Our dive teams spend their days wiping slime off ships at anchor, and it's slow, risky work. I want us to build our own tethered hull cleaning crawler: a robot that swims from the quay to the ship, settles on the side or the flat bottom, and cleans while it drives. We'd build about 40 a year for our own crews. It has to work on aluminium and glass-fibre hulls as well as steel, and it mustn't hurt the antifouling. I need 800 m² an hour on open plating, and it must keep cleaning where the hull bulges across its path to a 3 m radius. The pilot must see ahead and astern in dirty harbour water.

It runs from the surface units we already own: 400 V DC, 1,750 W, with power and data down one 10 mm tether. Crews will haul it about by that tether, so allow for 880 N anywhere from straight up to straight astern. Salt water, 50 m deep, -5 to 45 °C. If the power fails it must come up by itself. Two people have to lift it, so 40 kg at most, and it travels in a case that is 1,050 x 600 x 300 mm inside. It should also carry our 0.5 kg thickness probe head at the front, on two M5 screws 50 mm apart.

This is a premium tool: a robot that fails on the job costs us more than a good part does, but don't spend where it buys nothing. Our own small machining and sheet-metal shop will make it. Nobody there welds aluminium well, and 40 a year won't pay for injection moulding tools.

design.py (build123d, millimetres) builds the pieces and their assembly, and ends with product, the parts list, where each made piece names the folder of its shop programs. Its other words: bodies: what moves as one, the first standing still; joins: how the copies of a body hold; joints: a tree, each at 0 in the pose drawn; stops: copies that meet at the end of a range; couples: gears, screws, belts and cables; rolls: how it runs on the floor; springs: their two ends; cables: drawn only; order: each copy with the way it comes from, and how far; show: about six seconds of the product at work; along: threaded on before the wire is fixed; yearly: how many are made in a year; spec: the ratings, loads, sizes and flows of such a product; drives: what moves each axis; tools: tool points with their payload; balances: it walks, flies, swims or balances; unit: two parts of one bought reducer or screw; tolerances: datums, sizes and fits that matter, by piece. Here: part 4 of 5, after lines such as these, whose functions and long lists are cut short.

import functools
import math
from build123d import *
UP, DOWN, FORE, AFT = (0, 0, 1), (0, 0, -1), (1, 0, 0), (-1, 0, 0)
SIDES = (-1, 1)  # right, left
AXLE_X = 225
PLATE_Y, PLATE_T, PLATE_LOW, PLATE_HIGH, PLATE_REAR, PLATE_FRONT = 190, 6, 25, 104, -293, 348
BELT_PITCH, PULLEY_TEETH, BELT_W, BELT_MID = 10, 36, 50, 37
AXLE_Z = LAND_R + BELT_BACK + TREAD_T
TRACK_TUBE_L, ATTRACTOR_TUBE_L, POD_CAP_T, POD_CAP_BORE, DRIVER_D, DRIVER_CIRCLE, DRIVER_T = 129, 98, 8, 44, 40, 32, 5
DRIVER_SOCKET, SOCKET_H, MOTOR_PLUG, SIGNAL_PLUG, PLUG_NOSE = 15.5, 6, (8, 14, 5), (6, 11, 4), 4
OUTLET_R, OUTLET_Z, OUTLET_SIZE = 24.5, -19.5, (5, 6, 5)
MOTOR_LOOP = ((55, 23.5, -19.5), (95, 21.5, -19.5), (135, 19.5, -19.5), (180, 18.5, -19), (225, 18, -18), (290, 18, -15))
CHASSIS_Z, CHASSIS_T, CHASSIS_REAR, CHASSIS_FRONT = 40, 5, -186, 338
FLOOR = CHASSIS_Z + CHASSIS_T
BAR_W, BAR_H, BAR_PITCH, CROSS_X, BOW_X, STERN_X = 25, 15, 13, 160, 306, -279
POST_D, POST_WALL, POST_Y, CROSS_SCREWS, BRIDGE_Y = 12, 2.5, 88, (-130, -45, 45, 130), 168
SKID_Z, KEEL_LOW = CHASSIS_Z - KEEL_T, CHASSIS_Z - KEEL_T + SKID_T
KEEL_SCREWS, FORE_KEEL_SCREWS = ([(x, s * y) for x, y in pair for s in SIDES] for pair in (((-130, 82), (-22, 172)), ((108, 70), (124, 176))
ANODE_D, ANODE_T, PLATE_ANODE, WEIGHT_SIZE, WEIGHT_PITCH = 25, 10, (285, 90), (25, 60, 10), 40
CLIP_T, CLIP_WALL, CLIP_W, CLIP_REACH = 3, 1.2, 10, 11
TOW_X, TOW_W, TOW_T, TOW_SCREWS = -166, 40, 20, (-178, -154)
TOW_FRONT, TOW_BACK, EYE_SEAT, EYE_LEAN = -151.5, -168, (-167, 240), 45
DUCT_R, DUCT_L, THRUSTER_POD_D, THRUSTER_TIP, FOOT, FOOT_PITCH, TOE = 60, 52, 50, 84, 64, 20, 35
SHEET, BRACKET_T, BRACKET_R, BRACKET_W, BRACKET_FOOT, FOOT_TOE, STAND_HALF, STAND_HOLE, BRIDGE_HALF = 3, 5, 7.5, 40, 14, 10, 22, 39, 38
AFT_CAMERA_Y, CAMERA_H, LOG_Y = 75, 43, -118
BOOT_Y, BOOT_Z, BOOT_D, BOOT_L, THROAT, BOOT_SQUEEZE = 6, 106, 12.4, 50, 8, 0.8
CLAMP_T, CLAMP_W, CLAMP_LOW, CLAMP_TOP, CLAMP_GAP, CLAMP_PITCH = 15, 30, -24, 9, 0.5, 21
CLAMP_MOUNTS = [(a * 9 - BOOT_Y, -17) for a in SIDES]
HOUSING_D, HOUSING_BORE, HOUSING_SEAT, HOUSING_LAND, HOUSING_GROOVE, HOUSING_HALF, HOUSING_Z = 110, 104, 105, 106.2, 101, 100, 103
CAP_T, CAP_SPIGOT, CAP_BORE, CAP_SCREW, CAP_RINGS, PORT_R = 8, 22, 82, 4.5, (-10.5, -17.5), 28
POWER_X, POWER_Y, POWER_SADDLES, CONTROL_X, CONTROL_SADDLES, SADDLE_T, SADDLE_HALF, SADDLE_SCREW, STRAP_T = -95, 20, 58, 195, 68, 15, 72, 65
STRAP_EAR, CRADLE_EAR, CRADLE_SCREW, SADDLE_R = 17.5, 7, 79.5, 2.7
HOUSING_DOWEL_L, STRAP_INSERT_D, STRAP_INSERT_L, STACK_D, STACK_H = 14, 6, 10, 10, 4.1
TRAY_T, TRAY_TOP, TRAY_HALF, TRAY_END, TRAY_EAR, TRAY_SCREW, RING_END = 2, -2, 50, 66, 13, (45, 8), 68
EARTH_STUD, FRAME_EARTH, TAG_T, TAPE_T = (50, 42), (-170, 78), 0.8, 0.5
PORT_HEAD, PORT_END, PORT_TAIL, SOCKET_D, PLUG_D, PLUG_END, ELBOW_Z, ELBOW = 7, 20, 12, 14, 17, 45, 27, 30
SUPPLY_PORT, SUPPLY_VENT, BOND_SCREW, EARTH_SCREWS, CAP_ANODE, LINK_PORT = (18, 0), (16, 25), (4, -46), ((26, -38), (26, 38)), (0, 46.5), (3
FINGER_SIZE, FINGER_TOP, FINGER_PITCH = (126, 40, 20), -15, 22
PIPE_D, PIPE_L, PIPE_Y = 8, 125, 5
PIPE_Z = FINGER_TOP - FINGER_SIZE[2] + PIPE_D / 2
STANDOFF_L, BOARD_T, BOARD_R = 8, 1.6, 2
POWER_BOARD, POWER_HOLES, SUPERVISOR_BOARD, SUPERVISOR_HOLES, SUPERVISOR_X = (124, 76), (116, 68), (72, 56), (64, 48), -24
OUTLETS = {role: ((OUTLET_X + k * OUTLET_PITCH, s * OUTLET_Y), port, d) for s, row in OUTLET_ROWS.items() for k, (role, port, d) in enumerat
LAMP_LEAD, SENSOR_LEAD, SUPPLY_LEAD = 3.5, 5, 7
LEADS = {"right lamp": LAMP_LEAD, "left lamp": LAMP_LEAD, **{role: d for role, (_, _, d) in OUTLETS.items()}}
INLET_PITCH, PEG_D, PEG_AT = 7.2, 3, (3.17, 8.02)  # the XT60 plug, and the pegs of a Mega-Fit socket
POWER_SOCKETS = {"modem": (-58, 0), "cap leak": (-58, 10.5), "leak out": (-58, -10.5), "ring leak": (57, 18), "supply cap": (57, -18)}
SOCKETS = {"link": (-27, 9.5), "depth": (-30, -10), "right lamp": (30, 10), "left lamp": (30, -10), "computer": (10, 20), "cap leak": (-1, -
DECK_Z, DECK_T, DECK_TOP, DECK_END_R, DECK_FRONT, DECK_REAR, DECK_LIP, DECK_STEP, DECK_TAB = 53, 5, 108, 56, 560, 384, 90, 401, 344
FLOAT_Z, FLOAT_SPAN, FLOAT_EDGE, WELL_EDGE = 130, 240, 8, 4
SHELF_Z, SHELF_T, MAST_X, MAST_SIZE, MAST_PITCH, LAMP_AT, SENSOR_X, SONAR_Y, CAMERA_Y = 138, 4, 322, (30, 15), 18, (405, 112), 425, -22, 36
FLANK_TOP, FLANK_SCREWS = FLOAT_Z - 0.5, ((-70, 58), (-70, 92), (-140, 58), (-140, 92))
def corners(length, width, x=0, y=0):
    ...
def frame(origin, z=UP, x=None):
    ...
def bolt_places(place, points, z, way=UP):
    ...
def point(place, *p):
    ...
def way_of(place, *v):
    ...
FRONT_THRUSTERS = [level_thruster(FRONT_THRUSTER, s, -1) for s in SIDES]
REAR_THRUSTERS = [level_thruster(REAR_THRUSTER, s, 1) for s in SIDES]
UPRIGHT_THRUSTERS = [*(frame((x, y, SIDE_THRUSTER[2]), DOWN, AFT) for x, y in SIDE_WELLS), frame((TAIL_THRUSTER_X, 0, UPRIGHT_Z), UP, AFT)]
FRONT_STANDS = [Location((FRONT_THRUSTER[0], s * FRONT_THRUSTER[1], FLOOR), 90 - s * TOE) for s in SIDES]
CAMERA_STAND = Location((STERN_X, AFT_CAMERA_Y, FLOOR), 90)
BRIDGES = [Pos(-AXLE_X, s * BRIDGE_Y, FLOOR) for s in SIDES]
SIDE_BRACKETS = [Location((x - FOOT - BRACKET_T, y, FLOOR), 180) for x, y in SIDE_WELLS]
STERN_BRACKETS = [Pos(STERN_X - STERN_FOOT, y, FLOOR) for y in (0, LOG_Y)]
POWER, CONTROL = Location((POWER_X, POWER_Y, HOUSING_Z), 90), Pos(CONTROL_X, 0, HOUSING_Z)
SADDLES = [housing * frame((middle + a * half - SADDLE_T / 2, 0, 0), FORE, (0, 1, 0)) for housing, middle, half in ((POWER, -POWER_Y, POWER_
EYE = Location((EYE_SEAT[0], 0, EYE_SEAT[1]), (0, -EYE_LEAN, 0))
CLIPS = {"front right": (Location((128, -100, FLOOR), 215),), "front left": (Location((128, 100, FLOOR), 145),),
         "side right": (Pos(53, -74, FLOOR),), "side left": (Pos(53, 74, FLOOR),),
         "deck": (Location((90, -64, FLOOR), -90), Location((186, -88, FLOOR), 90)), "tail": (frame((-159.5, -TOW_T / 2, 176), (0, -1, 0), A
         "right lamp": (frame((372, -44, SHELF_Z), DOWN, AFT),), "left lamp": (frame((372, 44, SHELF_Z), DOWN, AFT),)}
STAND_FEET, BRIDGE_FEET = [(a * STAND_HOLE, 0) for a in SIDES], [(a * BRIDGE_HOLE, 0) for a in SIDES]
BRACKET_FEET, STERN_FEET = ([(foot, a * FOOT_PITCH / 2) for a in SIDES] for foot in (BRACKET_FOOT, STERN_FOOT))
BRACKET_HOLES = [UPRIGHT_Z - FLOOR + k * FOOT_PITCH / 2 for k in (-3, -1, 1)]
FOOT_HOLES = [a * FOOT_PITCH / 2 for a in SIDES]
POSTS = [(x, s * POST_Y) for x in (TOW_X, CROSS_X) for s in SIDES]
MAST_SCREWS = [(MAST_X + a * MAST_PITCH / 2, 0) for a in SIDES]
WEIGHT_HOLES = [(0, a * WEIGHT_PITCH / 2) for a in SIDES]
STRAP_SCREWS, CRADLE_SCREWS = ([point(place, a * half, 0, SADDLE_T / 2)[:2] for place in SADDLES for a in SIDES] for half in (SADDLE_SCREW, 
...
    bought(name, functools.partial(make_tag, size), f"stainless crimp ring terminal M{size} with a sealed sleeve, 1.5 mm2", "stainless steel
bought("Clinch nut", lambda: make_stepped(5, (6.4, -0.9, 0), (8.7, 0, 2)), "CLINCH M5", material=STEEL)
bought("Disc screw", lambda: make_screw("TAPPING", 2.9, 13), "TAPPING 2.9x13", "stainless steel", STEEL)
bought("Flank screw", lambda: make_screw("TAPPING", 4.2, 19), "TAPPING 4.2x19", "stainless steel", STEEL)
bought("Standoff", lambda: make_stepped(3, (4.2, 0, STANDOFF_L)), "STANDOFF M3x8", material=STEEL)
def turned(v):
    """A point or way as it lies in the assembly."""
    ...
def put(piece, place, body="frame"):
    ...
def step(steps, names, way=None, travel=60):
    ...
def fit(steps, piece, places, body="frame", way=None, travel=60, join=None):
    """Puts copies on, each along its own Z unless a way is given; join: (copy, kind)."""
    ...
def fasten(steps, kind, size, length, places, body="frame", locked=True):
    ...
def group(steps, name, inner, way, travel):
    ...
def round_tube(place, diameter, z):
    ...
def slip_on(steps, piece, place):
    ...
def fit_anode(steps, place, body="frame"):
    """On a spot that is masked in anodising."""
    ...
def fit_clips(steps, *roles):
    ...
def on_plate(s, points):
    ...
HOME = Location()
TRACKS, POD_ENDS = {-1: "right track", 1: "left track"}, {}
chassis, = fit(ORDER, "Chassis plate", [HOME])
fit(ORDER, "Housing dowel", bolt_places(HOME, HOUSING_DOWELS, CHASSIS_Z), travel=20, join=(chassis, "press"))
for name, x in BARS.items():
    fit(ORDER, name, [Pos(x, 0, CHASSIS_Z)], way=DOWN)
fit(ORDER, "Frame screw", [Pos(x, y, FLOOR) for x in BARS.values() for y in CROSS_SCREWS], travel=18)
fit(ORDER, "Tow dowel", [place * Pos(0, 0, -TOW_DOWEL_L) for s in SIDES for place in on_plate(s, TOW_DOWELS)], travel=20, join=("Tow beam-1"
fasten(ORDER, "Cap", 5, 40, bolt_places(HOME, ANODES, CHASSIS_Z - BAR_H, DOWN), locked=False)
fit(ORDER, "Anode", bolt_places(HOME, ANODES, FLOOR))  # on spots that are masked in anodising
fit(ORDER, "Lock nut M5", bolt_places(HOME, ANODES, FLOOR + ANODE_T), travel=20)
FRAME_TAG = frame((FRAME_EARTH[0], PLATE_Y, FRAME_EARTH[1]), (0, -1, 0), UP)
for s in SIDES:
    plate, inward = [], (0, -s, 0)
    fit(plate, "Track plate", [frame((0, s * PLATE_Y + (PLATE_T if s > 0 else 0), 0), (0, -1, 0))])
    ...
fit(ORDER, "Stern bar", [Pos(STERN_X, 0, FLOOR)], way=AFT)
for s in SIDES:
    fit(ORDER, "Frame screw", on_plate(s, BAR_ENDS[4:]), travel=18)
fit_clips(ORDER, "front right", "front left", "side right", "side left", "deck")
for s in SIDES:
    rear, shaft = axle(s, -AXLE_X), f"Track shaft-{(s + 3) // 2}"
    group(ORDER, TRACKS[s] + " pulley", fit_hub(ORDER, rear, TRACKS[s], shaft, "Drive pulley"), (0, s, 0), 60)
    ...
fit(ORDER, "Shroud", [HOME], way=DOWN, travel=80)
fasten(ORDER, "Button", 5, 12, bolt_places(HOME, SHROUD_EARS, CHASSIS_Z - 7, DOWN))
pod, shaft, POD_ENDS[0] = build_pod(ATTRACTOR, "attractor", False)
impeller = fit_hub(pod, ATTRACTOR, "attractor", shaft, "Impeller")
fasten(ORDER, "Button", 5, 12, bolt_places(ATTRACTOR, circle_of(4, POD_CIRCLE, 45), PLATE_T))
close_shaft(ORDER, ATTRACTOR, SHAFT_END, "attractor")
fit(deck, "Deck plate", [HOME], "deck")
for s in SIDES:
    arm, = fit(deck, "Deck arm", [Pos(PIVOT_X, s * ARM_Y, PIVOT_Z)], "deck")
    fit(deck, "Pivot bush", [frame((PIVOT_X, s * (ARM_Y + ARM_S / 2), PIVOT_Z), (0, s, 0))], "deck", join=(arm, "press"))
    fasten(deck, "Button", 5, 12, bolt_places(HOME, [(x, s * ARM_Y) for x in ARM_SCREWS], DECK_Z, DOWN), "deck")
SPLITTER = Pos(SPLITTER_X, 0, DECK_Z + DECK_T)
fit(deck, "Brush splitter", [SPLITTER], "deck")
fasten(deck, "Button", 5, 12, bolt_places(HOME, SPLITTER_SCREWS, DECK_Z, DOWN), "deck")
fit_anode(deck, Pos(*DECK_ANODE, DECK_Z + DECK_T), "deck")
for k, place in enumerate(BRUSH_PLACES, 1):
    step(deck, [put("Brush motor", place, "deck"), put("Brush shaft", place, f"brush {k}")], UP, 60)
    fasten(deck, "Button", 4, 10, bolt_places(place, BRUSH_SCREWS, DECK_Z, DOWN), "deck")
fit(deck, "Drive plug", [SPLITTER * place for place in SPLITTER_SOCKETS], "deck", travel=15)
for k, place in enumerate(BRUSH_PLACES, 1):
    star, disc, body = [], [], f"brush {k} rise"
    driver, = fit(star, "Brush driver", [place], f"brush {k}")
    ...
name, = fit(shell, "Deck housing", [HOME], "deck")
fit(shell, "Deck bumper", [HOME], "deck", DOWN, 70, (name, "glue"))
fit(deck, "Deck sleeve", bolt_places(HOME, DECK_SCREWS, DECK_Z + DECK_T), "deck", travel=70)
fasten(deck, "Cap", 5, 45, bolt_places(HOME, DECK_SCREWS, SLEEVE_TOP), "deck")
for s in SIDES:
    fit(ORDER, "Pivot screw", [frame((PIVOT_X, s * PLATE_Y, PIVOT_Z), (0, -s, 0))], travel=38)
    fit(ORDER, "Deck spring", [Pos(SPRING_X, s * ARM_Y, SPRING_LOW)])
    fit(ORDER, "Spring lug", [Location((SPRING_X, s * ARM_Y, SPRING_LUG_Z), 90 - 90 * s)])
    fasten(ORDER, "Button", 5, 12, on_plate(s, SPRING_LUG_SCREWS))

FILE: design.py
# Thrusters, neighbours of opposite hand
THRUSTERS = dict(zip(("front right", "front left", "rear right", "rear left", "side right", "side left", "tail"), (*FRONT_THRUSTERS, *REAR_THRUSTERS, *UPRIGHT_THRUSTERS)))
PROPELLERS = {}


def fit_thruster(steps, role, sheet):
    place, hand = THRUSTERS[role], "Right" if role in ("front right", "rear left", "side right", "tail") else "Left"
    PROPELLERS[role] = [put("Thruster", place), put(hand + "-hand propeller", place, role + " thruster")]
    step(steps, [*PROPELLERS[role], put("Thruster fill screw", place * FILL_SCREW)], UP, 120)
    fasten(steps, "Button", 5, sheet + 7, [place * frame((FOOT + sheet, 0, z), FORE) for z in FOOT_HOLES])


def start_hat(piece, place, feet):
    steps = []
    hat, = fit(steps, piece, [place])
    fit(steps, "Clinch nut", bolt_places(place, feet, SHEET), travel=10, join=(hat, "press"))
    return steps


def fit_sensor(steps, piece, place, size=None, sheet=SHEET):
    names = [put(piece, place)] + ([put(piece + " window", place * frame((size[2], 0, size[0] / 2 + 3), FORE))] if size else [])
    step(steps, names, way_of(place, *UP), 60)
    fasten(steps, "Button", 5, 10 if sheet < 5 else 12, [place * frame((x, 0, -sheet), DOWN) for x in FOOT_HOLES])


for s, role, place in zip(SIDES, ("front right", "front left"), FRONT_STANDS):
    stand = start_hat("Thruster stand", place, STAND_FEET)
    fit_thruster(stand, role, SHEET)
    ORDER += [{"group": role + " stand", "steps": stand}, {"put": [f"@{role} stand"], "path": [turned((0, -25 * s, 0)), [0, 0, 200]]}]
    fasten(ORDER, "Button", 5, 10, bolt_places(place, STAND_FEET, -CHASSIS_T, DOWN))
fit(ORDER, "Side bracket", SIDE_BRACKETS, travel=150)
fasten(ORDER, "Button", 5, 10, [p for place in SIDE_BRACKETS for p in bolt_places(place, BRACKET_FEET, BRACKET_T)])
for role in ("side right", "side left"):
    fit_thruster(ORDER, role, BRACKET_T)
fit(ORDER, "Stern bracket", STERN_BRACKETS, travel=150)
fasten(ORDER, "Button", 5, 12, [p for place in STERN_BRACKETS for p in bolt_places(place, STERN_FEET, BRACKET_T)])
LOG = STERN_BRACKETS[1] * frame((-BRACKET_T, 0, sum(BRACKET_HOLES[:2]) / 2), AFT, DOWN)
fit_sensor(ORDER, "Doppler log", LOG, sheet=BRACKET_T)
fit_thruster(ORDER, "tail", BRACKET_T)
AFT_CAMERA = Location((STERN_X, AFT_CAMERA_Y, FLOOR + CAMERA_H), 180)
stand = start_hat("Camera stand", CAMERA_STAND, STAND_FEET)
fit_sensor(stand, "Camera", AFT_CAMERA, CAMERA_SIZE)
group(ORDER, "aft camera", stand, AFT, 100)
fasten(ORDER, "Button", 5, 20, bolt_places(CAMERA_STAND, STAND_FEET, -BAR_H, DOWN))

# Tow post
post = []
fit(post, "Tow post", [frame((0, TOW_T / 2, 0), (0, -1, 0))])
fit(post, "Tether eye", [EYE], travel=20)
ORDER += [{"group": "tow post set", "steps": post}, {"put": ["@tow post set"], "path": [turned((25, 0, 0)), [0, 0, 220]]}]
fasten(ORDER, "Cap", 8, 35, [frame((x, 0, CHASSIS_Z - BAR_H), DOWN) for x in TOW_SCREWS])

# Cradles and flank floats, and the rear thrusters over them
for k, place in enumerate(SADDLES, 1):
    saddle = []
    name, = fit(saddle, "Cradle", [place])
    fit(saddle, "Strap insert", [place * frame((a * SADDLE_SCREW, -1, SADDLE_T / 2), (0, 1, 0)) for a in SIDES], travel=15, join=(name, "press"))
    group(ORDER, f"cradle {k}", saddle, UP, 200)
fasten(ORDER, "Button", 5, 12, bolt_places(HOME, CRADLE_SCREWS, FLOOR + CRADLE_EAR))
for s, name in zip(SIDES, ("Right flank float", "Left flank float")):
    fit(ORDER, name, [HOME], travel=160)
    fit(ORDER, "Flank screw", on_plate(s, FLANK_SCREWS), travel=21)
LEAD_BOOT = frame((-AXLE_X - BRIDGE_HALF - SHEET, BRIDGE_Y + BOOT_Y, BOOT_Z), AFT)
LEAD_CLAMP = frame(point(LEAD_BOOT, 0, 0, CLAMP_T), FORE, (0, 1, 0))
for role, place in zip(("rear right", "rear left"), BRIDGES):
    stand = start_hat("Thruster bridge", place, BRIDGE_FEET)
    fit_thruster(stand, role, SHEET)
    if role == "rear left":
        fit(stand, "Clinch nut", bolt_places(LEAD_CLAMP, CLAMP_MOUNTS, CLAMP_T + SHEET), travel=10, join=(stand[0]["put"][0], "press"))
        fit(stand, "Clamp base", [LEAD_CLAMP], way=AFT, travel=20)
        fasten(stand, "Button", 5, 20, bolt_places(LEAD_CLAMP, CLAMP_MOUNTS, 0, DOWN))
    group(ORDER, role + " stand", stand, UP, 100)
    fasten(ORDER, "Button", 5, 20, bolt_places(place, BRIDGE_FEET[:1], -BAR_H, DOWN))
    fasten(ORDER, "Button", 5, 25, bolt_places(place, BRIDGE_FEET[1:], -BAR_H - CHASSIS_T, DOWN))

# Electronics
CAPS = {}


def fit_module(steps, name, housing, module, way):
    near, far = (TRAY_TOP, TRAY_TOP - TRAY_T)[::way]
    fit(steps, name, [housing * frame((*module[1], near), (0, 0, way))])
    fasten(steps, "Button", 3, 6, bolt_places(housing, module_screws(module), far, (0, 0, -way)))


def start_cap(housing, a, name, fittings):
    """A cap with its O-rings, and with a fitting (piece, port) in each port."""
    cap, CAPS[name] = [], housing * frame((a * HOUSING_HALF, 0, 0), (a, 0, 0))
    copy, = fit(cap, name, [CAPS[name]])
    for piece, at in fittings:
        fit(cap, piece, [CAPS[name] * Pos(*at, CAP_T)], travel=20)
    for z in CAP_RINGS:
        slip_on(cap, "Housing O-ring", CAPS[name] * Pos(0, 0, z))
    if name != "Sensor cap":  # what comes in there wets the tray's ring before it reaches a module
        fit(cap, "Leak tape", [CAPS[name]], way=way_of(CAPS[name], *DOWN), travel=25, join=(copy, "glue"))
    return cap


def build_housing(housing, tray, caps):
    """The tray is screwed and wired to the first cap, and slides in with it. The second cap's few leads are plugged in at the tray's free end, before that cap is pushed home.
    The toothed washers bond caps and tube to the housing's anode."""
    steps, (first, cap) = [], caps[0]
    fit(steps, "Housing tube", [housing * frame((0, 0, 0), FORE)])
    ring, = fit(tray, "Tray ring", [housing], way=way_of(housing, *FORE), travel=20, join=(tray[0]["put"][0], "glue"))
    fit(tray, "Leak ring", [housing * frame((RING_END, 0, 0), FORE)], travel=10, join=(ring, "glue"))
    group(cap, first.lower() + " tray", tray, way_of(housing, *FORE), 40)
    fasten(cap, "Button", 3, 8, bolt_places(CAPS[first], [(TRAY_SCREW[1], s * TRAY_SCREW[0]) for s in SIDES], -CAP_SPIGOT - TRAY_T, DOWN))
    for name, cap in caps:
        group(steps, name.lower() + " set", cap, way_of(CAPS[name], *UP), 180)
        fit(steps, "Housing screw", round_tube(CAPS[name], HOUSING_D, -CAP_SCREW), travel=10)
    return steps


POWER_BOARD_AT = POWER * Pos(0, 0, TRAY_TOP - TRAY_T + STANDOFF_L)
EARTH_TAG = POWER * frame((*EARTH_STUD, TRAY_TOP - TRAY_T), DOWN)
SUPERVISOR_AT = CONTROL * frame((SUPERVISOR_X, 0, TRAY_TOP - STANDOFF_L), DOWN)
tray = []
name, = fit(tray, "Power tray", [POWER])
fit(tray, "Standoff", bolt_places(POWER_BOARD_AT, corners(*POWER_HOLES), -STANDOFF_L), travel=15, join=(name, "press"))
fit(tray, "Earth stud", [POWER * frame((*EARTH_STUD, TRAY_TOP), DOWN)], way=UP, travel=15, join=(name, "press"))
fit(tray, "Earth tag", [EARTH_TAG], travel=15)
fit(tray, "Earth nut", [EARTH_TAG * Pos(0, 0, TAG_T)], travel=15)
fit_module(tray, "Tether modem", POWER, MODEM, -1)
fit(tray, "Power board", [POWER_BOARD_AT])
fasten(tray, "Button", 3, 6, bolt_places(POWER_BOARD_AT, corners(*POWER_HOLES), BOARD_T))
outlets = start_cap(POWER, -1, "Power cap", [(PENETRATORS[d], POWER_PORTS[k]) for _, k, d in OUTLETS.values()])
supply, finger = start_cap(POWER, 1, "Supply cap", (("Supply socket", SUPPLY_PORT), ("Vent plug", SUPPLY_VENT))), []
CONVERTER = POWER * Pos(CONVERTER_X, 0, FINGER_TOP)
name, = fit(finger, "Cold finger", [POWER])
fit(finger, "Heat pipe", [POWER * frame((HOUSING_HALF - 0.5, s * PIPE_Y, PIPE_Z), AFT) for s in SIDES], way=DOWN, travel=15, join=(name, "glue"))
fit(finger, "Converter", [CONVERTER])
fasten(finger, "Button", 3, 25, bolt_places(CONVERTER, CONVERTER_SCREWS, -FINGER_SIZE[2], DOWN))
group(supply, "converter set", finger, way_of(POWER, *AFT), 30)
fit(supply, "Sealing screw", bolt_places(CAPS["Supply cap"], FINGER_SCREWS, CAP_T), travel=22)
CAP_TAGS = [CAPS["Supply cap"] * frame((x, y, -CAP_SPIGOT), DOWN, (-x, -y, 0)) for x, y in EARTH_SCREWS]
BOND_TAG = CAPS["Supply cap"] * Location((*BOND_SCREW, CAP_T), 10)
fit(supply, "Earth tag", CAP_TAGS, travel=25)
fit(supply, "Cap earth tag", [BOND_TAG], travel=25)
fasten(supply, "Button", 4, 8, [place * Pos(0, 0, TAG_T) for place in (*CAP_TAGS, BOND_TAG)])
fit_anode(supply, CAPS["Supply cap"] * Pos(*CAP_ANODE, CAP_T))
group(ORDER, "power housing", build_housing(POWER, tray, (("Power cap", outlets), ("Supply cap", supply))), UP, 220)
tray = []
name, = fit(tray, "Control tray", [CONTROL])
fit(tray, "Standoff", bolt_places(SUPERVISOR_AT, corners(*SUPERVISOR_HOLES), -STANDOFF_L), travel=15, join=(name, "press"))
fit_module(tray, "Navigation computer", CONTROL, COMPUTER, 1)
fit_module(tray, "Gyro unit", CONTROL, GYRO, 1)
fit_module(tray, "Ethernet switch", CONTROL, SWITCH, -1)
SENSOR_PLUGS = [CONTROL * frame((*SWITCH[1], TRAY_TOP - TRAY_T), DOWN) * place for place in SWITCH_SOCKETS]
fit(tray, "Signal plug", SENSOR_PLUGS, travel=10, join=("Ethernet switch-1", "press"))
fit(tray, "Supervisor board", [SUPERVISOR_AT])
fasten(tray, "Button", 3, 6, bolt_places(SUPERVISOR_AT, corners(*SUPERVISOR_HOLES), BOARD_T))
CONTROL_FITTINGS = {"link": "Drive socket", "left lamp": "Lamp penetrator", "aft camera": "Penetrator", "depth": "Depth sensor", "vent": "Vent plug", "right lamp": "Lamp penetrator", "log": "Penetrator"}
rear, front = start_cap(CONTROL, -1, "Control cap", zip(CONTROL_FITTINGS.values(), CONTROL_PORTS)), start_cap(CONTROL, 1, "Sensor cap", [("Penetrator", at) for at in SENSOR_PORTS])
fit_anode(rear, CAPS["Control cap"] * Pos(*CAP_ANODE, CAP_T))
group(ORDER, "control housing", build_housing(CONTROL, tray, (("Control cap", rear), ("Sensor cap", front))), UP, 200)
for k, strap in enumerate(fit(ORDER, "Strap", SADDLES, way=UP, travel=100)):
    JOINS.append([strap, f"Housing tube-{k // 2 + 1}", "clamp"])
fit(ORDER, "Disc spring stack", bolt_places(HOME, STRAP_SCREWS, HOUSING_Z + STRAP_EAR), travel=20)
fasten(ORDER, "Cap", 5, 35, bolt_places(HOME, STRAP_SCREWS, HOUSING_Z + STRAP_EAR + STACK_H))

# The power housing's leads are laid in their ways, and each is plugged in at its own unit, where fingers reach all round the sleeve. The angles turn the plugs' elbows.
ELBOW_TURNS = {"front right": 75, "front left": -75, "rear right": -105, "rear left": 105, "side right": -35, "side left": 35, "tail": -75}
ELBOWS = {**{role: THRUSTERS[role] * POD_SOCKET * Rot(0, 0, turn) for role, turn in ELBOW_TURNS.items()},
          **{role: POD_ENDS[s] * Location((0, 0, POD_CAP_T), turn) for s, role, turn in ((-1, TRACKS[-1], -35), (1, TRACKS[1], 60), (0, "attractor", -90))},
          "link": CAPS["Control cap"] * Location((*LINK_PORT, CAP_T), -115)}
fit(ORDER, "Elbow plug", ELBOWS.values(), travel=12)
fit_clips(ORDER, "tail")
# The supply lead comes finished, with its plug, boot and connector on it
SUPPLY_PLUG = CAPS["Supply cap"] * Location((*SUPPLY_PORT, CAP_T), -90)
fit(ORDER, "Supply plug", [SUPPLY_PLUG], travel=12)
fit(ORDER, "Lead grommet", [frame((BRIDGE_HALF - AXLE_X, BRIDGE_Y + BOOT_Y, BOOT_Z), FORE)], travel=10)
boot, = fit(ORDER, "Lead boot", [LEAD_BOOT], travel=25)
fit(ORDER, "Clamp cap", [LEAD_CLAMP], way=UP, travel=20, join=(boot, "clamp"))
fasten(ORDER, "Cap", 4, 16, [LEAD_CLAMP * frame((x, CLAMP_TOP, CLAMP_T / 2), (0, 1, 0)) for x in CLAMP_SCREWS])

# Sensors in the nose, and the float
fit(ORDER, "Shelf mast", [Pos(MAST_X, 0, FLOOR)], travel=120)
fasten(ORDER, "Button", 5, 30, bolt_places(HOME, MAST_SCREWS[:1], CHASSIS_Z - BAR_H, DOWN))
fasten(ORDER, "Button", 5, 16, bolt_places(HOME, MAST_SCREWS[1:], CHASSIS_Z, DOWN))
shelf, SENSORS = [], [Pos(x, y, SHELF_Z + SHELF_T) for x, y in SHELF_SENSORS]
fit(shelf, "Sensor shelf", [HOME])
for piece, place, size in zip(("Sonar", "Camera", "Lamp", "Lamp"), SENSORS, (None, CAMERA_SIZE, LAMP_SIZE, LAMP_SIZE)):
    fit_sensor(shelf, piece, place, size, SHELF_T)
fit_clips(shelf, "right lamp", "left lamp")
group(ORDER, "nose sensors", shelf, UP, 100)
fasten(ORDER, "Button", 5, 16, bolt_places(HOME, MAST_SCREWS, SHELF_Z + SHELF_T))
fit(ORDER, "Float post", bolt_places(HOME, POSTS, FLOOR), travel=220)
top = []
name, = fit(top, "Float", [HOME])
fit(top, "Float insert", bolt_places(HOME, POSTS, FLOAT_Z), way=DOWN, join=(name, "glue"))
fit(top, "Crown grille", [HOME], join=(name, "glue"))
group(ORDER, "float set", top, UP, 150)
fasten(ORDER, "Cap", 6, 120, bolt_places(HOME, POSTS, CHASSIS_Z - BAR_H, DOWN))
for name, screws in (("Keel", KEEL_SCREWS), ("Fore keel", FORE_KEEL_SCREWS)):
    keel = []
    foam, = fit(keel, name + " float", [HOME])
    fit(keel, name + " skid", [HOME], way=DOWN, travel=30, join=(foam, "glue"))
    group(ORDER, name.lower() + " set", keel, DOWN, 60)
    fit(ORDER, "Keel sleeve", bolt_places(HOME, screws, CHASSIS_Z, DOWN), travel=30)
    fasten(ORDER, "Countersunk", 5, 30, bolt_places(HOME, screws, KEEL_LOW + 0.05, DOWN))
# Trim: any of the eight seats under the cross member and the bow bar takes a weight; these seven suit sea water, and fresh water takes none. The cross member's four come off when the probe head goes on
WEIGHTS = [Pos(x, y, CHASSIS_Z - BAR_H) for x, seats in ((BOW_X, CROSS_SCREWS[:3]), (CROSS_X, CROSS_SCREWS)) for y in seats]
fit(ORDER, "Trim weight", WEIGHTS, way=DOWN, travel=20)
fasten(ORDER, "Button", 5, 20, [p for place in WEIGHTS for p in bolt_places(place, WEIGHT_HOLES, -WEIGHT_SIZE[2], DOWN)])

CLIP = Location((-172, 0, 278), (0, 9, 0))
CONNECTOR = frame((-232, 10, 382), (0.76, 0, 0.65), (0, 1, 0))
fit(ORDER, "Tether clip", [CLIP], "clip", UP)
fit(ORDER, "Lead connector", [CONNECTOR], "connector", UP)

# Supply rails
#   400 V DC, 4.6 A: isolated surface unit with a 6 A breaker and an insulation monitor, whose stop button opens its contactor -> tether -> lead -> plug on the supply cap -> converter
#   The tether's earth core goes to a screw of its own on the supply cap. From there one wire goes to the stud on the power tray, which is screwed to the power cap, and one to the frame;
#   six toothed washers join both caps to the tube. All else is at 48 V, isolated. The modem takes the tether's data pair
#   48 V, 36 A: converter -> 6 mm2 pair -> 60 A plug -> power board, with a 58 V blade fuse in a holder and a 23 A socket (48 V, 0 V, RS-485 A and B) for each of eleven leads, five fuses for the deck's, and 1 A for the modem
#   Each lead leaves the power cap by a penetrator, and unplugs at a 25 A socket on its own unit. The robot either swims or cleans: cleaning takes 28 A, and the supervisor gives the thrusters what is left of 35, which with the converter's loss makes 1,750 W
#   12 V, 2 A: navigation computer -> gyro unit.  5 V, 0.5 A: supervisor board -> its controller, the depth sensor and the leak tapes
# Loads, rated and peak
#   seven thrusters, 6.3 and 11.8 A each, 1.5 mm2, fused 15 A: drivers and Hall encoders inside them, one lead each
#   two track motors, 4.2 and 7.2 A, 1.5 mm2, fused 10 A, and the attractor, 8.3 and 21 A, 2.5 mm2, fused 15 A: a 30 A driver on each pod's cap, with plugs for the phases and for the loom of Hall encoder and protector
#   five brush motors, 1.7 and 4.2 A each, 0.5 mm2, each fused 4 A: drivers inside them, leads to the splitter, and one trunk lead with five feeds and a 2.5 mm2 return across the deck's hinge
#   link to the control housing, 2.5 A, fused 5 A: supervisor board, computer (1 A fuse), and the switch that feeds two cameras, sonar and Doppler log by current-limited ports; these unplug at their own sockets
#   two lamps, 0.3 A each, each fused 0.75 A: switched by the supervisor, which is also master of the motor bus and stops every drive when the data fail; the robot then rises
#   five leak tapes, all round the wall of both housings: wired side by side to the supervisor, those of the power housing through the link


def round_axis(place, turns, start=0):
    """Points (angle, radius, level) about a place's Z."""
    return [point(place * Rot(0, 0, start + angle), r, 0, z) for angle, r, z in turns]


def held(role, k=0, way=1):
    """The two points at which a lead passes one of its clips."""
    return [point(CLIPS[role][k], CLIP_REACH, a * way * (CLIP_W / 2 + 1), LEADS[role] / 2 + CLIP_WALL) for a in SIDES]


# The points that each lead passes. Leads of the supply cap run out along the cold finger and back, and those of the sensor cap lie in one turn behind it,
# which lets both caps come right out while they are plugged in.
WAYS = {
    "link": [(57, -42, 114), (41, -55, 98), (11, -66, 87), (-14, -87, 83), (-29, -119, 78), (-52, -134, 74), (-66, -133, 72), (-81, -120, 71)],
    "deck": [(348, -69.5, 68), (330.5, -81, 65.5), (295, -80.5, 63), (239, -78.5, 60.5), *held("deck", 1, 1), (141, -77.5, 61.5), (121, -76.5, 58.5), *held("deck", 0, -1), (63.5, -74, 60.5),
        (41, -72, 82), (9, -84.5, 95), (-1.5, -102, 98.5), (-16.5, -126, 95.5), (-28, -133.5, 92.5), (-45.5, -134.5, 89), (-60, -124.5, 86.5)],
    "attractor": [(-0.1, -43.3, 213.4), (-0.1, -53, 204.1), (-0.2, -57.5, 192.9), (-0.8, -56.8, 168), (-3.3, -53.9, 142.9), (-5.5, -62, 121.1), (-4, -87.3, 107.1), (-7.8, -113.5, 106.6),
        (-17.5, -127.2, 106.6), (-30.5, -133.5, 106.8), (-45.3, -132.1, 107.5), (-57, -122.7, 108.4)],
    "front right": [(165, -134, 92), (152, -129, 79), (139, -126, 62), (129, -119, 53), *held("front right", 0, -1), (98, -86, 57), (70, -78, 77), (39, -67, 96), (10, -64, 99), (-18, -87, 99),
        (-27, -114, 98), (-45, -134, 97), (-62, -136, 97), (-81, -122, 97)],
    "side right": [(24, -112, 71), (34, -105, 59), (46.5, -100, 53), (56.5, -93, 50.5), *held("side right", 0, 1), (59.5, -57, 52.5), (52, -48.5, 61.5), (40, -46.5, 82.5), (21, -57.5, 102.5),
        (-6.5, -69.5, 106), (-24.5, -92.5, 108), (-33, -121.5, 115), (-51.5, -142.5, 114), (-78, -143.5, 116), (-94, -123.5, 116.5)],
    "side left": [(25.5, 111.5, 68.5), (34.5, 107, 58.5), (50, 100.5, 51.5), (58.5, 93, 50), *held("side left", 0, -1), (52.5, 35, 54), (52, -2, 61.5), (49, -25, 76), (37, -41, 98), (16, -51, 116),
        (-6, -80, 123.5), (-9, -107.5, 125.5), (-33, -139, 122.5), (-55.5, -138, 121), (-69, -126.5, 125)],
    "right track": [(-187, -24.5, 87), (-177.5, -36, 88), (-174.5, -45, 86.5), (-182.5, -79, 70), (-187, -104.5, 60), (-173, -134, 63), (-148, -143.5, 67), (-122, -139.5, 70)],
    "left track": [(-198.9, 16.8, 100.4), (-192.3, 12.5, 103.2), (-183.6, 3.3, 104), (-183.6, -43.7, 90.7), (-187.3, -72.1, 77.1), (-182, -105.7, 75.5), (-160.7, -133.1, 79.2),
        (-149.1, -135.3, 81.4), (-128.7, -123.8, 85.2)],
    "tail": [(-258, -57, 201), (-232, -59.5, 204), (-206, -49, 206), (-182, -29.5, 204.5), *held("tail", 0, 1), (-171, -21.5, 149.5), (-175.5, -41, 117), (-183, -65, 93), (-187.5, -100, 89.5),
        (-181, -131, 88), (-161, -144, 88), (-140.5, -140.5, 94), (-129, -124, 105)],
    "rear left": [(-155.5, 150, 142), (-158, 142, 137), (-160.5, 138, 134), (-182, 117, 123), (-188.5, 86.5, 123), (-171, 54, 123), (-164, 36.5, 128.5), (-147, 9, 142.5), (-147, -16.5, 145),
        (-150, -54, 140), (-146, -85, 138), (-141, -109.5, 138), (-127, -131, 121), (-120.5, -132, 113), (-110, -123.5, 100.5)],
    "rear right": [(-146, -149, 143), (-130, -135, 135), (-120, -122, 130)],
    "front left": [(162.5, 133.5, 91), (145.5, 128.5, 74), (133, 122, 56.5), (128, 117.5, 52), *held("front left", 0, 1), (102.5, 77.5, 57), (82, 45, 53), (69.5, 19.5, 54), (61.5, -4, 65),
        (53, -21.5, 85.5), (37, -34, 112), (19.5, -40.5, 121.5), (-17.5, -58, 124), (-29, -92.5, 125.5), (-48, -123.5, 122.5), (-59, -131.5, 128), (-67.5, -133.5, 132), (-86, -127.5, 136.5)],
    "aft camera": [(-167, 29, 127), (-145.5, 7, 136), (-140, -20, 143.5), (-144.5, -55, 145.5), (-143, -90, 145), (-130.5, -115, 141), (-107, -127.5, 130.5), (-79.5, -124.5, 120), (-53, -114, 118),
        (-34, -95, 116), (-8.5, -57.5, 109), (23.5, -33.5, 103), (38.5, -8.5, 92.5), (47.5, 12.5, 89), (55.5, 20.5, 89)],

    "log": [(-328.5, -118, 172), (-317.5, -118.5, 178.5), (-301, -118, 175), (-291, -117, 164), (-281, -112.5, 139), (-262, -109, 126), (-230, -109, 125), (-172, -109, 123.5),
        (-143.5, -113.5, 122.5), (-118, -119, 118), (-100, -120, 106.5), (-76, -118, 106), (-52, -114, 98), (-36, -92, 90), (-7, -56, 92), (31, -33, 96), (52, -5, 102)],
    "right lamp": [(366.7, -110.3, 158.6), (362.6, -107.1, 154.8), (360.6, -99.9, 147.2), (363.7, -86.8, 138.6), (358.7, -58.1, 133.9), *held("right lamp", 0, 1), (357.7, -32, 133.3),
        (345.7, -28.1, 127.5), (337.7, -32, 124.6), (328.9, -40.5, 124.5), (308, -48, 132.6), (281.5, -49.1, 135.3), (267.2, -52.4, 140.6), (252, -52.1, 138.3), (240.1, -53.7, 133.9),
        (200, -55, 133.9), (144, -56.4, 134.1), (78, -54.3, 126.9), (56.8, -48.1, 123.3), (52.9, -41.5, 120.1), (53.4, -33.8, 117.2), (58.6, -26.9, 116.5)],
    "left lamp": [(364.9, 109.8, 157.4), (361.6, 107.1, 154), (359.4, 91.5, 140.7), (357.9, 73, 133.3), *held("left lamp", 0, -1), (357, 30.4, 133.7), (346.4, 26.1, 130.6), (332.9, 30.8, 128.6),
        (316.8, 43.9, 132.8), (297.5, 46.8, 137.8), (280.2, 50.5, 137.7), (255.7, 52.1, 140), (243, 52, 133.5), (190, 56, 133.9), (99.2, 54.6, 132.4), (78.6, 53.9, 126.3), (56.6, 45.3, 120.3),
        (54.4, 39.9, 119), (55.2, 32.1, 117.7), (59.5, 26.7, 117.1)],
    "sonar": [(347.2, -33.6, 157.8), (340.6, -39, 140.6), (341.4, -38.9, 132.7), (342.6, -36.9, 124.5), (341.6, -34, 116.2), (333.7, -29.6, 106)],
    "camera": [(354, 49, 135), (352, 47, 129)],
    "lead inside": [(-192, 174, 106), (-180, 174, 106), (-161, 168, 111), (-143, 159, 118)],
    "frame earth": [(-140, 135.5, 134), (-153, 161, 137), (-164, 179, 120.5)],
    "brush 1": [(386, -85, 65)],
    "brush 3": [(431.7, 63.3, 64.8), (423.8, 67.7, 64.5), (412, 67.9, 65.4), (402.9, 61.7, 67.5)],
    "brush 5": [(380, 87, 65)],
    "link inside": [(-82, -66.5, 75.5), (-79, -60, 83), (-76.5, -55.5, 100), (-69.5, -54, 113.5), (-68, -52.5, 123), (-68, -49, 129), (-68.5, -40.5, 133.5), (-69, -32, 131.5), (-69, -27.5, 127)],
    "deck inside": [(-65.5, -64.5, 89.5), (-65, -55, 100), (-62.5, -46, 129), (-62.5, -38.5, 136.5), (-64, -27.5, 140), (-66, -17, 136.5), (-67.5, -11, 129.5)],
    "attractor inside": [(-80.5, -40.5, 131.5), (-73, -4, 138.5)],
    "front right inside": [(-82.5, -37.5, 127), (-71, 27, 120.5)],
    "side right inside": [(-87.5, -26.5, 130), (-73, 44, 122.5)],
    "side left inside": [(-70, -27.5, 141), (-69, 62.5, 117.5)],
    "right track inside": [(-107.5, -66, 74), (-108, -59.5, 80.5), (-110.5, -55, 108), (-109, -55, 125.5), (-109.5, -51.5, 134.5), (-111.5, -46, 140), (-115.5, -36.5, 141.5), (-119.5, -29.5, 137),
        (-122, -26, 130)],
    "left track inside": [(-124.5, -65, 89.5), (-124, -52, 107.5), (-128, -37, 129), (-126.5, -27, 133), (-124, -18, 131.5), (-122, -11.5, 125.5)],
    "rear left inside": [(-105.5, -57.5, 106), (-110, -40.5, 125.5), (-113.5, -5.5, 134.5), (-117.5, 3.5, 129.5)],
    "tail inside": [(-124, -19, 141)],
    "rear right inside": [(-117, -12.5, 135), (-120, 21.5, 141)],
    "front left inside": [(-99.5, 21.5, 134.5), (-114.5, 58, 130)],
    "converter GND": [(-125, 13.5, 93), (-128, 20.5, 93), (-120.5, 47, 93.5), (-122.5, 82, 92), (-118, 92, 96), (-111.5, 96, 101.5), (-102.5, 92.5, 108)],
    "converter +48V": [(-67, 11, 92.5), (-63.5, 16, 92.5), (-62, 24.5, 92.5), (-70, 45.5, 93.5), (-68, 79, 92.5), (-72, 92, 96.5), (-76, 95.5, 99.5), (-83, 96, 105), (-88.5, 91.5, 109)],
    "converter in": [(-91.5, 107.5, 117.5), (-86.5, 104.5, 116.5), (-72.5, 104.5, 112.5), (-68.5, 104, 108.5), (-66.5, 102, 101.5), (-69.5, 99, 95.5)],
    "tray earth": [(-117.5, 95.5, 115.5), (-117.5, 94.5, 107.5), (-123, 92, 94), (-122, 85.5, 77.5), (-123, 76.5, 72.5), (-123, 47.5, 71.5), (-121, 31.5, 70), (-123, 26.5, 73), (-126, 24.5, 77),
        (-129.5, 26, 81.5), (-132.5, 30.5, 84), (-133.5, 34, 84.5), (-129.5, 52, 81), (-127.5, 78, 81), (-128, 88.5, 82.5), (-130, 92.5, 86), (-133.5, 93, 92), (-135.5, 90.5, 95)],
    "tether data": [(-91.5, 104.5, 118.5), (-72, 96.5, 96.5), (-68.5, 81.5, 76.5), (-62.5, 29.5, 80.5), (-61, 30.5, 82.5), (-62.5, 61.5, 81.5), (-64, 80, 86.5), (-64.5, 88, 115), (-69.5, 82.5, 117.5)],
    "supply cap leak": [(-67.5, 82, 72.5), (-64.5, 30.5, 73), (-63, 31.5, 74.5), (-64.5, 56.5, 74), (-68.5, 89.5, 103), (-72, 86, 116)],
    "modem supply": [(-94.5, -41, 117.5), (-94, -47, 119.5), (-93.5, -51.5, 117.5), (-94.5, -51.5, 100.5)],
    "modem out": [(-76, -62.5, 76)],
    "leak out": [(-83, -43.5, 117.5), (-82, -45.5, 117.5), (-83, -55.5, 95), (-79, -66.5, 79)],
    "sonar inside": [(282.5, -28, 107.5), (276.5, -15, 128), (280, 7, 130.5), (280, 24, 117.5), (278.5, 27, 96), (279, 14.5, 78.5), (281.5, -7, 74), (277.5, -23.5, 82.5)],
    "camera inside": [(280, 32.5, 106), (277, 20, 134), (276.5, -9, 138), (275.5, -30.5, 121), (275, -34.5, 94), (273.5, -18, 72.5), (274.5, 9, 68), (277, 30, 82)],
    "aft camera inside": [(164, 18, 83), (238, 15, 80), (265.5, 11.5, 83.5), (266, 7.5, 88)],
    "log inside": [(133.5, 0.5, 88.5), (160, -0.5, 81.5), (240, -0.5, 81), (262.5, -1.5, 79), (265, -2.5, 83), (264.5, -3.5, 89)],
    "right lamp inside": [(131.5, -18, 88)],
    "left lamp inside": [(129, 19, 91)],
    "supervisor supply": [(114.5, 0, 126.5), (116.5, -0.5, 122.5), (111.5, -5.5, 87.5), (113.5, -6.5, 83), (123, -9, 75), (138.5, -10, 78.5)],
    "switch supply": [(110.5, -5.5, 131), (124, -21.5, 102), (131.5, -26, 92), (150.5, -30, 83), (186, -30, 80.5), (241.5, -31, 75.5), (265, -25, 80.5), (267.5, -18.5, 87)],
    "control ring leak": [(264.5, 18.5, 67.5), (263.5, 18.5, 69), (233, 20, 65), (199.5, 20.5, 75.5)],
    "computer supply": [(181.5, -20, 87), (137.5, -16.5, 83), (124, -8, 110)],
    "computer data": [(124, 7.5, 110), (137.5, 17.5, 84), (153, 18, 81), (240.5, 18, 79), (264, 16.5, 79.5), (266, 14.5, 87)],
}
CABLES = []


def cable(name, d, start, end, finish="black rubber", bodies=("frame", "frame"), via=None):
    """From one outlet to another, each a place whose Z points out of it."""
    points = [start.position, *map(Vector, WAYS.get(name, ()) if via is None else via), end.position]
    bends = (((b - a).normalized() * (c - b).length + (c - b).normalized() * (b - a).length).normalized() for a, b, c in zip(points, points[1:], points[2:]))
    ways = [way_of(start, *UP), *bends, way_of(end, *DOWN)]
    CABLES.append({"d": d, "finish": finish, "through": [[bodies[k > 0], turned(p), turned(way)] for k, (p, way) in enumerate(zip(points, ways))]})


def port(cap, at, end=PORT_END):
    return CAPS[cap] * Pos(*at, CAP_T + end)


def tail(cap, at, above=0, aside=0):
    """A port's inner end."""
    return CAPS[cap] * frame((at[0] + above, at[1] + aside, CAP_T - PORT_TAIL), DOWN)


def terminal(housing, module, way, end, across=0):
    """On the fore or aft end of a module above (way 1) or below the tray."""
    (length, _, high), (x, y), _ = module
    return housing * frame((x + end * length / 2, y + across, TRAY_TOP - TRAY_T / 2 + way * (TRAY_T + high) / 2), (end, 0, 0))


def on_splitter(k):
    return SPLITTER * SPLITTER_SOCKETS[k] * Pos(0, 0, PLUG_END)


def on_converter(x, s):
    return CONVERTER * frame((x, s * CONVERTER_SIZE[1] / 2, CONVERTER_SIZE[2] / 2), (0, s, 0))


def on_power_board(name, aside=0):
    return POWER_BOARD_AT * Pos(*POWER_SOCKETS[name], BOARD_T) * Pos(0, aside, 0)


def on_supervisor(name):
    return SUPERVISOR_AT * Pos(*SOCKETS[name], BOARD_T)


def on_leak_tape(cap, turn):
    return CAPS[cap] * Rot(0, 0, turn) * frame((CAP_BORE / 2 - TAPE_T, 0, -8), (-1, 0, -1), (0, 1, 0))


def on_leak_ring(housing, turn):
    return housing * Rot(turn, 0, 0) * frame((RING_END + TAPE_T, 0, HOUSING_BORE / 2 - 4), (1, 0, -1), (0, 1, 0))


def sensor_lead(place, size):
    return place * frame((size[1] - 8, 0, size[0] / 2 + 3), AFT)


CONTROL_AT = dict(zip(CONTROL_FITTINGS, CONTROL_PORTS))
ELBOW_END = frame((ELBOW, 0, ELBOW_Z), FORE)
for role, (socket, k, d) in OUTLETS.items():
    cable(role, d, on_splitter(0) if role == "deck" else ELBOWS[role] * ELBOW_END, port("Power cap", POWER_PORTS[k]), bodies=("deck" if role == "deck" else "frame", "frame"))
    cable(role + " inside", 4 if role == "link" else d - 2, tail("Power cap", POWER_PORTS[k], 1.5 * (role == "link")), POWER_BOARD_AT * Pos(*socket, BOARD_T), "red plastic")
for s, role in {**TRACKS, 0: "attractor"}.items():
    for name, d, start, (_, length, high) in (("phases", 4, 0, MOTOR_PLUG), ("Hall loom", 2, 180, SIGNAL_PLUG)):  # the three phases share a sleeve
        side = POD_ENDS[s] * Rot(0, 0, start)
        cable(f"{role} {name}", d, side * frame((OUTLET_R, OUTLET_SIZE[1] / 2, OUTLET_Z), (0, 1, 0)), side * frame((DRIVER_SOCKET, -length / 2, -DRIVER_T - SOCKET_H - high / 2), (-0.35, -1, 0)),
              "yellow plastic", via=round_axis(POD_ENDS[s], MOTOR_LOOP, start))
    for a in SIDES:
        cable(f"{role} driver {a}", 2.5, POD_ENDS[s] * frame((1.6 * a, -3.2 * a, POD_CAP_T - PORT_TAIL), DOWN), POD_ENDS[s] * frame((4.5 * a, 12.5 * a, -DRIVER_T), DOWN),
              "red plastic" if a > 0 else "black plastic", via=[point(POD_ENDS[s], x * a, y * a, z) for x, y, z in ((2, -1, -10.2), (3, 4.6, -12.6), (4.1, 10.2, -10.4))])
for k, (place, socket) in enumerate(zip(BRUSH_PLACES, (1, 2, 5, 4, 3)), 1):
    cable(f"brush {k}", SENSOR_LEAD, place * frame((31, 0, DECK_Z + DECK_T + 11), FORE), on_splitter(socket), bodies=("deck", "deck"))
for role, start, at, plug in (("sonar", SENSORS[0] * frame((-44, 0, 21), AFT), SENSOR_PORTS[1], SENSOR_PLUGS[1]), ("camera", sensor_lead(SENSORS[1], CAMERA_SIZE), SENSOR_PORTS[0], SENSOR_PLUGS[0])):
    cable(role, SENSOR_LEAD, start, port("Sensor cap", at))
    cable(role + " inside", 2, tail("Sensor cap", at), plug * Pos(0, 0, SIGNAL_PLUG[2]), "white plastic")
for role, start, across in (("aft camera", sensor_lead(AFT_CAMERA, CAMERA_SIZE), 4), ("log", sensor_lead(LOG, LOG_SIZE), -4)):
    cable(role, SENSOR_LEAD, start, port("Control cap", CONTROL_AT[role]))
    cable(role + " inside", 2, tail("Control cap", CONTROL_AT[role]), terminal(CONTROL, SWITCH, -1, 1, across), "white plastic")
for role, place in (("right lamp", SENSORS[2]), ("left lamp", SENSORS[3])):
    cable(role, LAMP_LEAD, sensor_lead(place, LAMP_SIZE), port("Control cap", CONTROL_AT[role]))
    cable(role + " inside", 2, tail("Control cap", CONTROL_AT[role]), on_supervisor(role), "red plastic")
BARREL, LINK = frame((14, 0, 2), FORE), POWER_PORTS[OUTLETS["link"][1]]
cable("converter in", 3, tail("Supply cap", SUPPLY_PORT, -2), on_converter(45, -1), "orange plastic")
for s, pole, colour in zip(SIDES, ("+48V", "GND"), ("red plastic", "black plastic")):
    cable("converter " + pole, 4, on_converter(-45, s), POWER_BOARD_AT * frame((POWER_BOARD[0] / 2, s * INLET_PITCH / 2, BOARD_T + 2), FORE), colour)
cable("earth", 2.5, tail("Supply cap", SUPPLY_PORT, 1.5, 2), CAP_TAGS[1] * BARREL, "#7fae2e plastic")
cable("tray earth", 2.5, CAP_TAGS[0] * BARREL, EARTH_TAG * BARREL, "#7fae2e plastic")
cable("frame earth", 2.5, BOND_TAG * BARREL, FRAME_TAG * BARREL, "#7fae2e plastic")
cable("tether data", 2, tail("Supply cap", SUPPLY_PORT, 1.5, -2), on_power_board("supply cap", -2), "white plastic")
cable("supply cap leak", 1.5, on_leak_tape("Supply cap", 100), on_power_board("supply cap", 2), "white plastic")
cable("power cap leak", 1.5, on_leak_tape("Power cap", 20), on_power_board("cap leak"), "white plastic")
cable("power ring leak", 1.5, on_leak_ring(POWER, -20), on_power_board("ring leak"), "white plastic")
cable("leak out", 1.5, on_power_board("leak out"), tail("Power cap", LINK, -2, -2), "white plastic")
cable("modem supply", 2, on_power_board("modem"), terminal(POWER, MODEM, -1, -1, 0), "red plastic")
cable("modem out", 2, terminal(POWER, MODEM, -1, -1, -22), tail("Power cap", LINK, -2, 2), "white plastic")
cable("supervisor supply", 4, tail("Control cap", CONTROL_AT["link"], 0, 1), on_supervisor("link"), "red plastic")
cable("switch supply", 2, tail("Control cap", CONTROL_AT["link"], 0, -2.2), terminal(CONTROL, SWITCH, -1, 1, -13), "red plastic")
cable("depth", 2, tail("Control cap", CONTROL_AT["depth"]), on_supervisor("depth"), "white plastic")
cable("control cap leak", 1.5, on_leak_tape("Control cap", 150), on_supervisor("cap leak"), "white plastic")
cable("control ring leak", 1.5, on_leak_ring(CONTROL, 205), on_supervisor("ring leak"), "white plastic")
cable("computer supply", 2, on_supervisor("computer"), terminal(CONTROL, COMPUTER, 1, -1, -8), "red plastic")
cable("computer data", 2, terminal(CONTROL, COMPUTER, 1, -1, 8), terminal(CONTROL, SWITCH, -1, 1, 13), "white plastic")
cable("gyro", 2, terminal(CONTROL, COMPUTER, 1, 1), terminal(CONTROL, GYRO, 1, -1) * Pos(-3, 0, 0), "white plastic", via=[])

# The tether pulls on a braided grip, a clip and a wire link; grip and link are bought only with a stated working load of at least 880 N. Its lead hangs slack, and a thin stay runs from the float to the grip, to which two ties bind it.
GRIP = ((-140, 0, 440), (-60, 5, 600), (-14, 20, 795), (-32, 20, 1000), (-72, 20, 1064))
TETHER_END, GRIP_EYE, GRIP_END = frame((-395, 0, 511), (0.05, 0, 1)), frame(GRIP[0], (0.4, 0, 1)), frame(GRIP[-1], (0.8, 0, -0.6))
cable("lead inside", SUPPLY_LEAD, LEAD_BOOT * frame((0, 0, -5), DOWN), SUPPLY_PLUG * ELBOW_END)
cable("lead", SUPPLY_LEAD, CONNECTOR * frame((0, 0, 0), DOWN), LEAD_BOOT * Pos(0, 0, BOOT_L), bodies=("connector", "frame"), via=[(-335, 75, 285), (-405, 138, 186), (-376, 168, 119)])
cable("tether", 10, CONNECTOR * Pos(0, 0, 70), TETHER_END, "#b4ee3c plastic", ("connector", "frame"), [(-128, 2, 472), *GRIP[1:], (-140, 15, 1068), (-225, 10, 984), (-360, 0, 775)])
cable("grip", 12, GRIP_EYE, GRIP_END, "#1f4a2a plastic", via=GRIP[1:-1])
for a in SIDES:
    cable(f"grip eye {a}", 3, CLIP * frame((0, 0, 90), (a, 0, 1.5), (0, 1, 0)), GRIP_EYE * frame((0, 0, 0), DOWN), "blackened steel", ("clip", "frame"), [(-151 + 13 * a, 0, 397 - 3 * a)])
for a in SIDES:  # a wire link, through clip and eye
    cable(f"wire link {a}", 3, CLIP * frame((0, 0, 8.5), (0, a, 0)), EYE * Pos(0, 0, 18) * Rot(0, EYE_LEAN + 15, 0) * frame((0, 0, 8.5), (0, a, 0)), "stainless steel", ("clip", "frame"),
          [point(CLIP, 0, 8 * a, -4)])
TIES = (((-49, 7, 626), (0.32, 0.07, 0.94)), ((-10, 21, 823), (0.07, 0, 1)))
cable("stay", 4, frame((-80, 40, 250), (0.1, -0.08, 1)), frame((-2, 21, 890), DOWN), "#c9d2c4 plastic", via=[(-44, 8, 620), (-17, 15, 718), (-4, 21, 823)])
for k, (at, way) in enumerate(TIES, 1):
    cable(f"tie {k}", 18, frame(at, way) * Pos(0, 0, -5), frame(at, way) * frame((0, 0, 5), DOWN), "black plastic")

def copies(piece):
    shape = MAKERS[piece]()
    return [place * shape for place in PLACES[piece]]


if __name__ == "__main__":
    assembly = Compound(children=[
        *copies("Chassis plate"),  # Chassis plate
        *copies("Tow beam"),  # Tow beam
        *copies("Cross member"),  # Cross member
        *copies("Bow bar"),  # Bow bar
        *copies("Track plate"),  # Track plate
        *copies("Tension lug"),  # Tension lug
        *copies("Axle"),  # Axle
        *copies("Axle collar"),  # Axle collar
        *copies("Pod nose"),  # Pod nose
        *copies("Track shaft"),  # Track shaft
        *copies("Motor plate"),  # Motor plate
        *copies("Track pod tube"),  # Track pod tube
        *copies("Pod cap"),  # Pod cap
        *copies("Stern bar"),  # Stern bar
        *copies("Drive hub"),  # Drive hub
        *copies("Drive pulley"),  # Drive pulley
        *copies("End washer"),  # End washer
        *copies("Wheel"),  # Wheel
        *copies("Shroud"),  # Shroud
        *copies("Attractor shaft"),  # Attractor shaft
        *copies("Attractor tube"),  # Attractor tube
        *copies("Impeller"),  # Impeller
        *copies("Deck plate"),  # Deck plate
        *copies("Deck arm"),  # Deck arm
        *copies("Brush driver"),  # Brush driver
        *copies("Hub spring"),  # Hub spring
        *copies("Brush hub"),  # Brush hub
        *copies("Peg ring"),  # Peg ring
        *copies("Deck housing"),  # Deck housing
        *copies("Deck sleeve"),  # Deck sleeve
        *copies("Deck spring"),  # Deck spring
        *copies("Spring lug"),  # Spring lug
        *copies("Thruster stand"),  # Thruster stand
        *copies("Side bracket"),  # Side bracket
        *copies("Stern bracket"),  # Stern bracket
        *copies("Camera stand"),  # Camera stand
        *copies("Tow post"),  # Tow post
        *copies("Cradle"),  # Cradle
        *copies("Right flank float"),  # Right flank float
        *copies("Left flank float"),  # Left flank float
        *copies("Thruster bridge"),  # Thruster bridge
        *copies("Keel float"),  # Keel float
        *copies("Fore keel float"),  # Fore keel float
        *copies("Power tray"),  # Power tray
        *copies("Power board"),  # Power board
        *copies("Power cap"),  # Power cap
        *copies("Supply cap"),  # Supply cap
        *copies("Cold finger"),  # Cold finger
        *copies("Housing tube"),  # Housing tube
        *copies("Tray ring"),  # Tray ring
        *copies("Control tray"),  # Control tray
        *copies("Supervisor board"),  # Supervisor board
        *copies("Control cap"),  # Control cap
        *copies("Sensor cap"),  # Sensor cap
        *copies("Strap"),  # Strap
        *copies("Shelf mast"),  # Shelf mast
        *copies("Sensor shelf"),  # Sensor shelf
        *copies("Float post"),  # Float post
        *copies("Float"),  # Float
        *copies("Float insert"),  # Float insert
        *copies("Crown grille"),  # Crown grille
        *copies("Trim weight"),  # Trim weight
        *copies("Guide sleeve"),  # Guide sleeve
        *copies("Deck bumper"),  # Deck bumper
        *copies("Clamp base"),  # Clamp base
        *copies("Clamp cap"),  # Clamp cap
        *copies("Keel skid"),  # Keel skid
        *copies("Keel sleeve"),  # Keel sleeve
        *copies("Fore keel skid"),  # Fore keel skid
        *copies("Anode"),  # Anode
        *copies("Lock nut M5"),  # Lock nut M5
        *copies("Nut M5"),  # Nut M5
        *copies("Tension bolt"),  # Tension bolt
        *copies("Dowel"),  # Dowel
        *copies("Bearing inner ring"),  # Bearing inner ring
        *copies("Bearing outer ring"),  # Bearing outer ring
        *copies("Lip seal"),  # Lip seal
        *copies("Pod O-ring"),  # Pod O-ring
        *copies("Key"),  # Key
        *copies("Gearhead case"),  # Gearhead case
        *copies("Gearhead output"),  # Gearhead output
        *copies("Track motor stator"),  # Track motor stator
        *copies("Track motor rotor"),  # Track motor rotor
        *copies("Lead penetrator"),  # Lead penetrator
        *copies("Pod vent"),  # Pod vent
        *copies("Motor driver"),  # Motor driver
        *copies("Frame earth tag"),  # Frame earth tag
        *copies("Lead clip"),  # Lead clip
        *copies("Deck lead clip"),  # Deck lead clip
        *copies("Circlip"),  # Circlip
        *copies("Wheel bush"),  # Wheel bush
        *copies("Belt"),  # Belt
        *copies("Tread"),  # Tread
        *copies("Attractor rotor"),  # Attractor rotor
        *copies("Attractor stator"),  # Attractor stator
        *copies("Attractor penetrator"),  # Attractor penetrator
        *copies("Pivot bush"),  # Pivot bush
        *copies("Brush splitter"),  # Brush splitter
        *copies("Brush motor"),  # Brush motor
        *copies("Brush shaft"),  # Brush shaft
        *copies("Drive plug"),  # Drive plug
        *copies("Bristle disc"),  # Bristle disc
        *copies("Clinch nut"),  # Clinch nut
        *copies("Thruster"),  # Thruster
        *copies("Right-hand propeller"),  # Right-hand propeller
        *copies("Left-hand propeller"),  # Left-hand propeller
        *copies("Doppler log"),  # Doppler log
        *copies("Camera"),  # Camera
        *copies("Camera window"),  # Camera window
        *copies("Tether eye"),  # Tether eye
        *copies("Lead grommet"),  # Lead grommet
        *copies("Standoff"),  # Standoff
        *copies("Earth stud"),  # Earth stud
        *copies("Earth tag"),  # Earth tag
        *copies("Earth nut"),  # Earth nut
        *copies("Tether modem"),  # Tether modem
        *copies("Drive socket"),  # Drive socket
        *copies("Housing O-ring"),  # Housing O-ring
        *copies("Leak tape"),  # Leak tape
        *copies("Supply socket"),  # Supply socket
        *copies("Vent plug"),  # Vent plug
        *copies("Converter"),  # Converter
        *copies("Cap earth tag"),  # Cap earth tag
        *copies("Leak ring"),  # Leak ring
        *copies("Supply plug"),  # Supply plug
        *copies("Navigation computer"),  # Navigation computer
        *copies("Gyro unit"),  # Gyro unit
        *copies("Ethernet switch"),  # Ethernet switch
        *copies("Lamp penetrator"),  # Lamp penetrator
        *copies("Penetrator"),  # Penetrator
        *copies("Depth sensor"),  # Depth sensor
        *copies("Sonar"),  # Sonar
        *copies("Lamp"),  # Lamp
        *copies("Lamp window"),  # Lamp window
        *copies("Lamp lead clip"),  # Lamp lead clip
        *copies("Tether clip"),  # Tether clip
        *copies("Lead connector"),  # Lead connector
        *copies("Housing dowel"),  # Housing dowel
        *copies("Tow dowel"),  # Tow dowel
        *copies("Signal plug"),  # Signal plug
        *copies("Motor plug"),  # Motor plug
        *copies("Drive pin"),  # Drive pin
        *copies("Lower hub bush"),  # Lower hub bush
        *copies("Upper hub bush"),  # Upper hub bush
        *copies("Pin bush"),  # Pin bush
        *copies("Thruster fill screw"),  # Thruster fill screw
        *copies("Strap insert"),  # Strap insert
        *copies("Heat pipe"),  # Heat pipe
        *copies("Disc spring stack"),  # Disc spring stack
        *copies("Elbow plug"),  # Elbow plug
        *copies("Lead boot"),  # Lead boot
        *copies("Button screw M5x16, nylon patch"),  # Button screw M5x16, nylon patch
        *copies("Cap screw M5x40"),  # Cap screw M5x40
        *copies("Hexagon screw M8x25, nylon patch"),  # Hexagon screw M8x25, nylon patch
        *copies("Countersunk screw M3x12, nylon patch"),  # Countersunk screw M3x12, nylon patch
        *copies("Button screw M3x8, nylon patch"),  # Button screw M3x8, nylon patch
        *copies("Pod screw"),  # Pod screw
        *copies("Button screw M5x12, nylon patch"),  # Button screw M5x12, nylon patch
        *copies("Button screw M5x8, nylon patch"),  # Button screw M5x8, nylon patch
        *copies("Button screw M4x10, nylon patch"),  # Button screw M4x10, nylon patch
        *copies("Disc screw"),  # Disc screw
        *copies("Pivot screw"),  # Pivot screw
        *copies("Button screw M5x10, nylon patch"),  # Button screw M5x10, nylon patch
        *copies("Button screw M5x20, nylon patch"),  # Button screw M5x20, nylon patch
        *copies("Cap screw M8x35, nylon patch"),  # Cap screw M8x35, nylon patch
        *copies("Flank screw"),  # Flank screw
        *copies("Button screw M5x25, nylon patch"),  # Button screw M5x25, nylon patch
        *copies("Button screw M3x6, nylon patch"),  # Button screw M3x6, nylon patch
        *copies("Button screw M3x25, nylon patch"),  # Button screw M3x25, nylon patch
        *copies("Sealing screw"),  # Sealing screw
        *copies("Button screw M4x8, nylon patch"),  # Button screw M4x8, nylon patch
        *copies("Housing screw"),  # Housing screw
        *copies("Button screw M5x30, nylon patch"),  # Button screw M5x30, nylon patch
        *copies("Countersunk screw M5x30, nylon patch"),  # Countersunk screw M5x30, nylon patch
        *copies("Cap screw M6x120, nylon patch"),  # Cap screw M6x120, nylon patch
        *copies("Frame screw"),  # Frame screw
        *copies("Hexagon screw M8x20, nylon patch"),  # Hexagon screw M8x20, nylon patch
        *copies("Cap screw M5x45, nylon patch"),  # Cap screw M5x45, nylon patch

        *copies("Cap screw M5x35, nylon patch"),  # Cap screw M5x35, nylon patch
        *copies("Cap screw M4x16, nylon patch"),  # Cap screw M4x16, nylon patch
    ])


def hinge(name, place, on="frame", **more):
    return {"name": name, "type": "hinge", "on": on, "moves": name, "at": turned(place.position), "axis": turned(way_of(place, *UP)), **more}


def track_joints(s):
    places = {"": -AXLE_X, " rotor": -AXLE_X, " road wheel": 0, " idler": AXLE_X}
    return [hinge(TRACKS[s] + role, frame((x, s * (PLATE_Y + BELT_MID), AXLE_Z), (0, 1, 0))) for role, x in places.items()]


CRAWL = 500
product = {
    "name": "Tethered underwater hull cleaning crawler robot",
    "yearly": 40,
    "pieces": PIECES,
    "bodies": BODIES,
    "joins": JOINS,
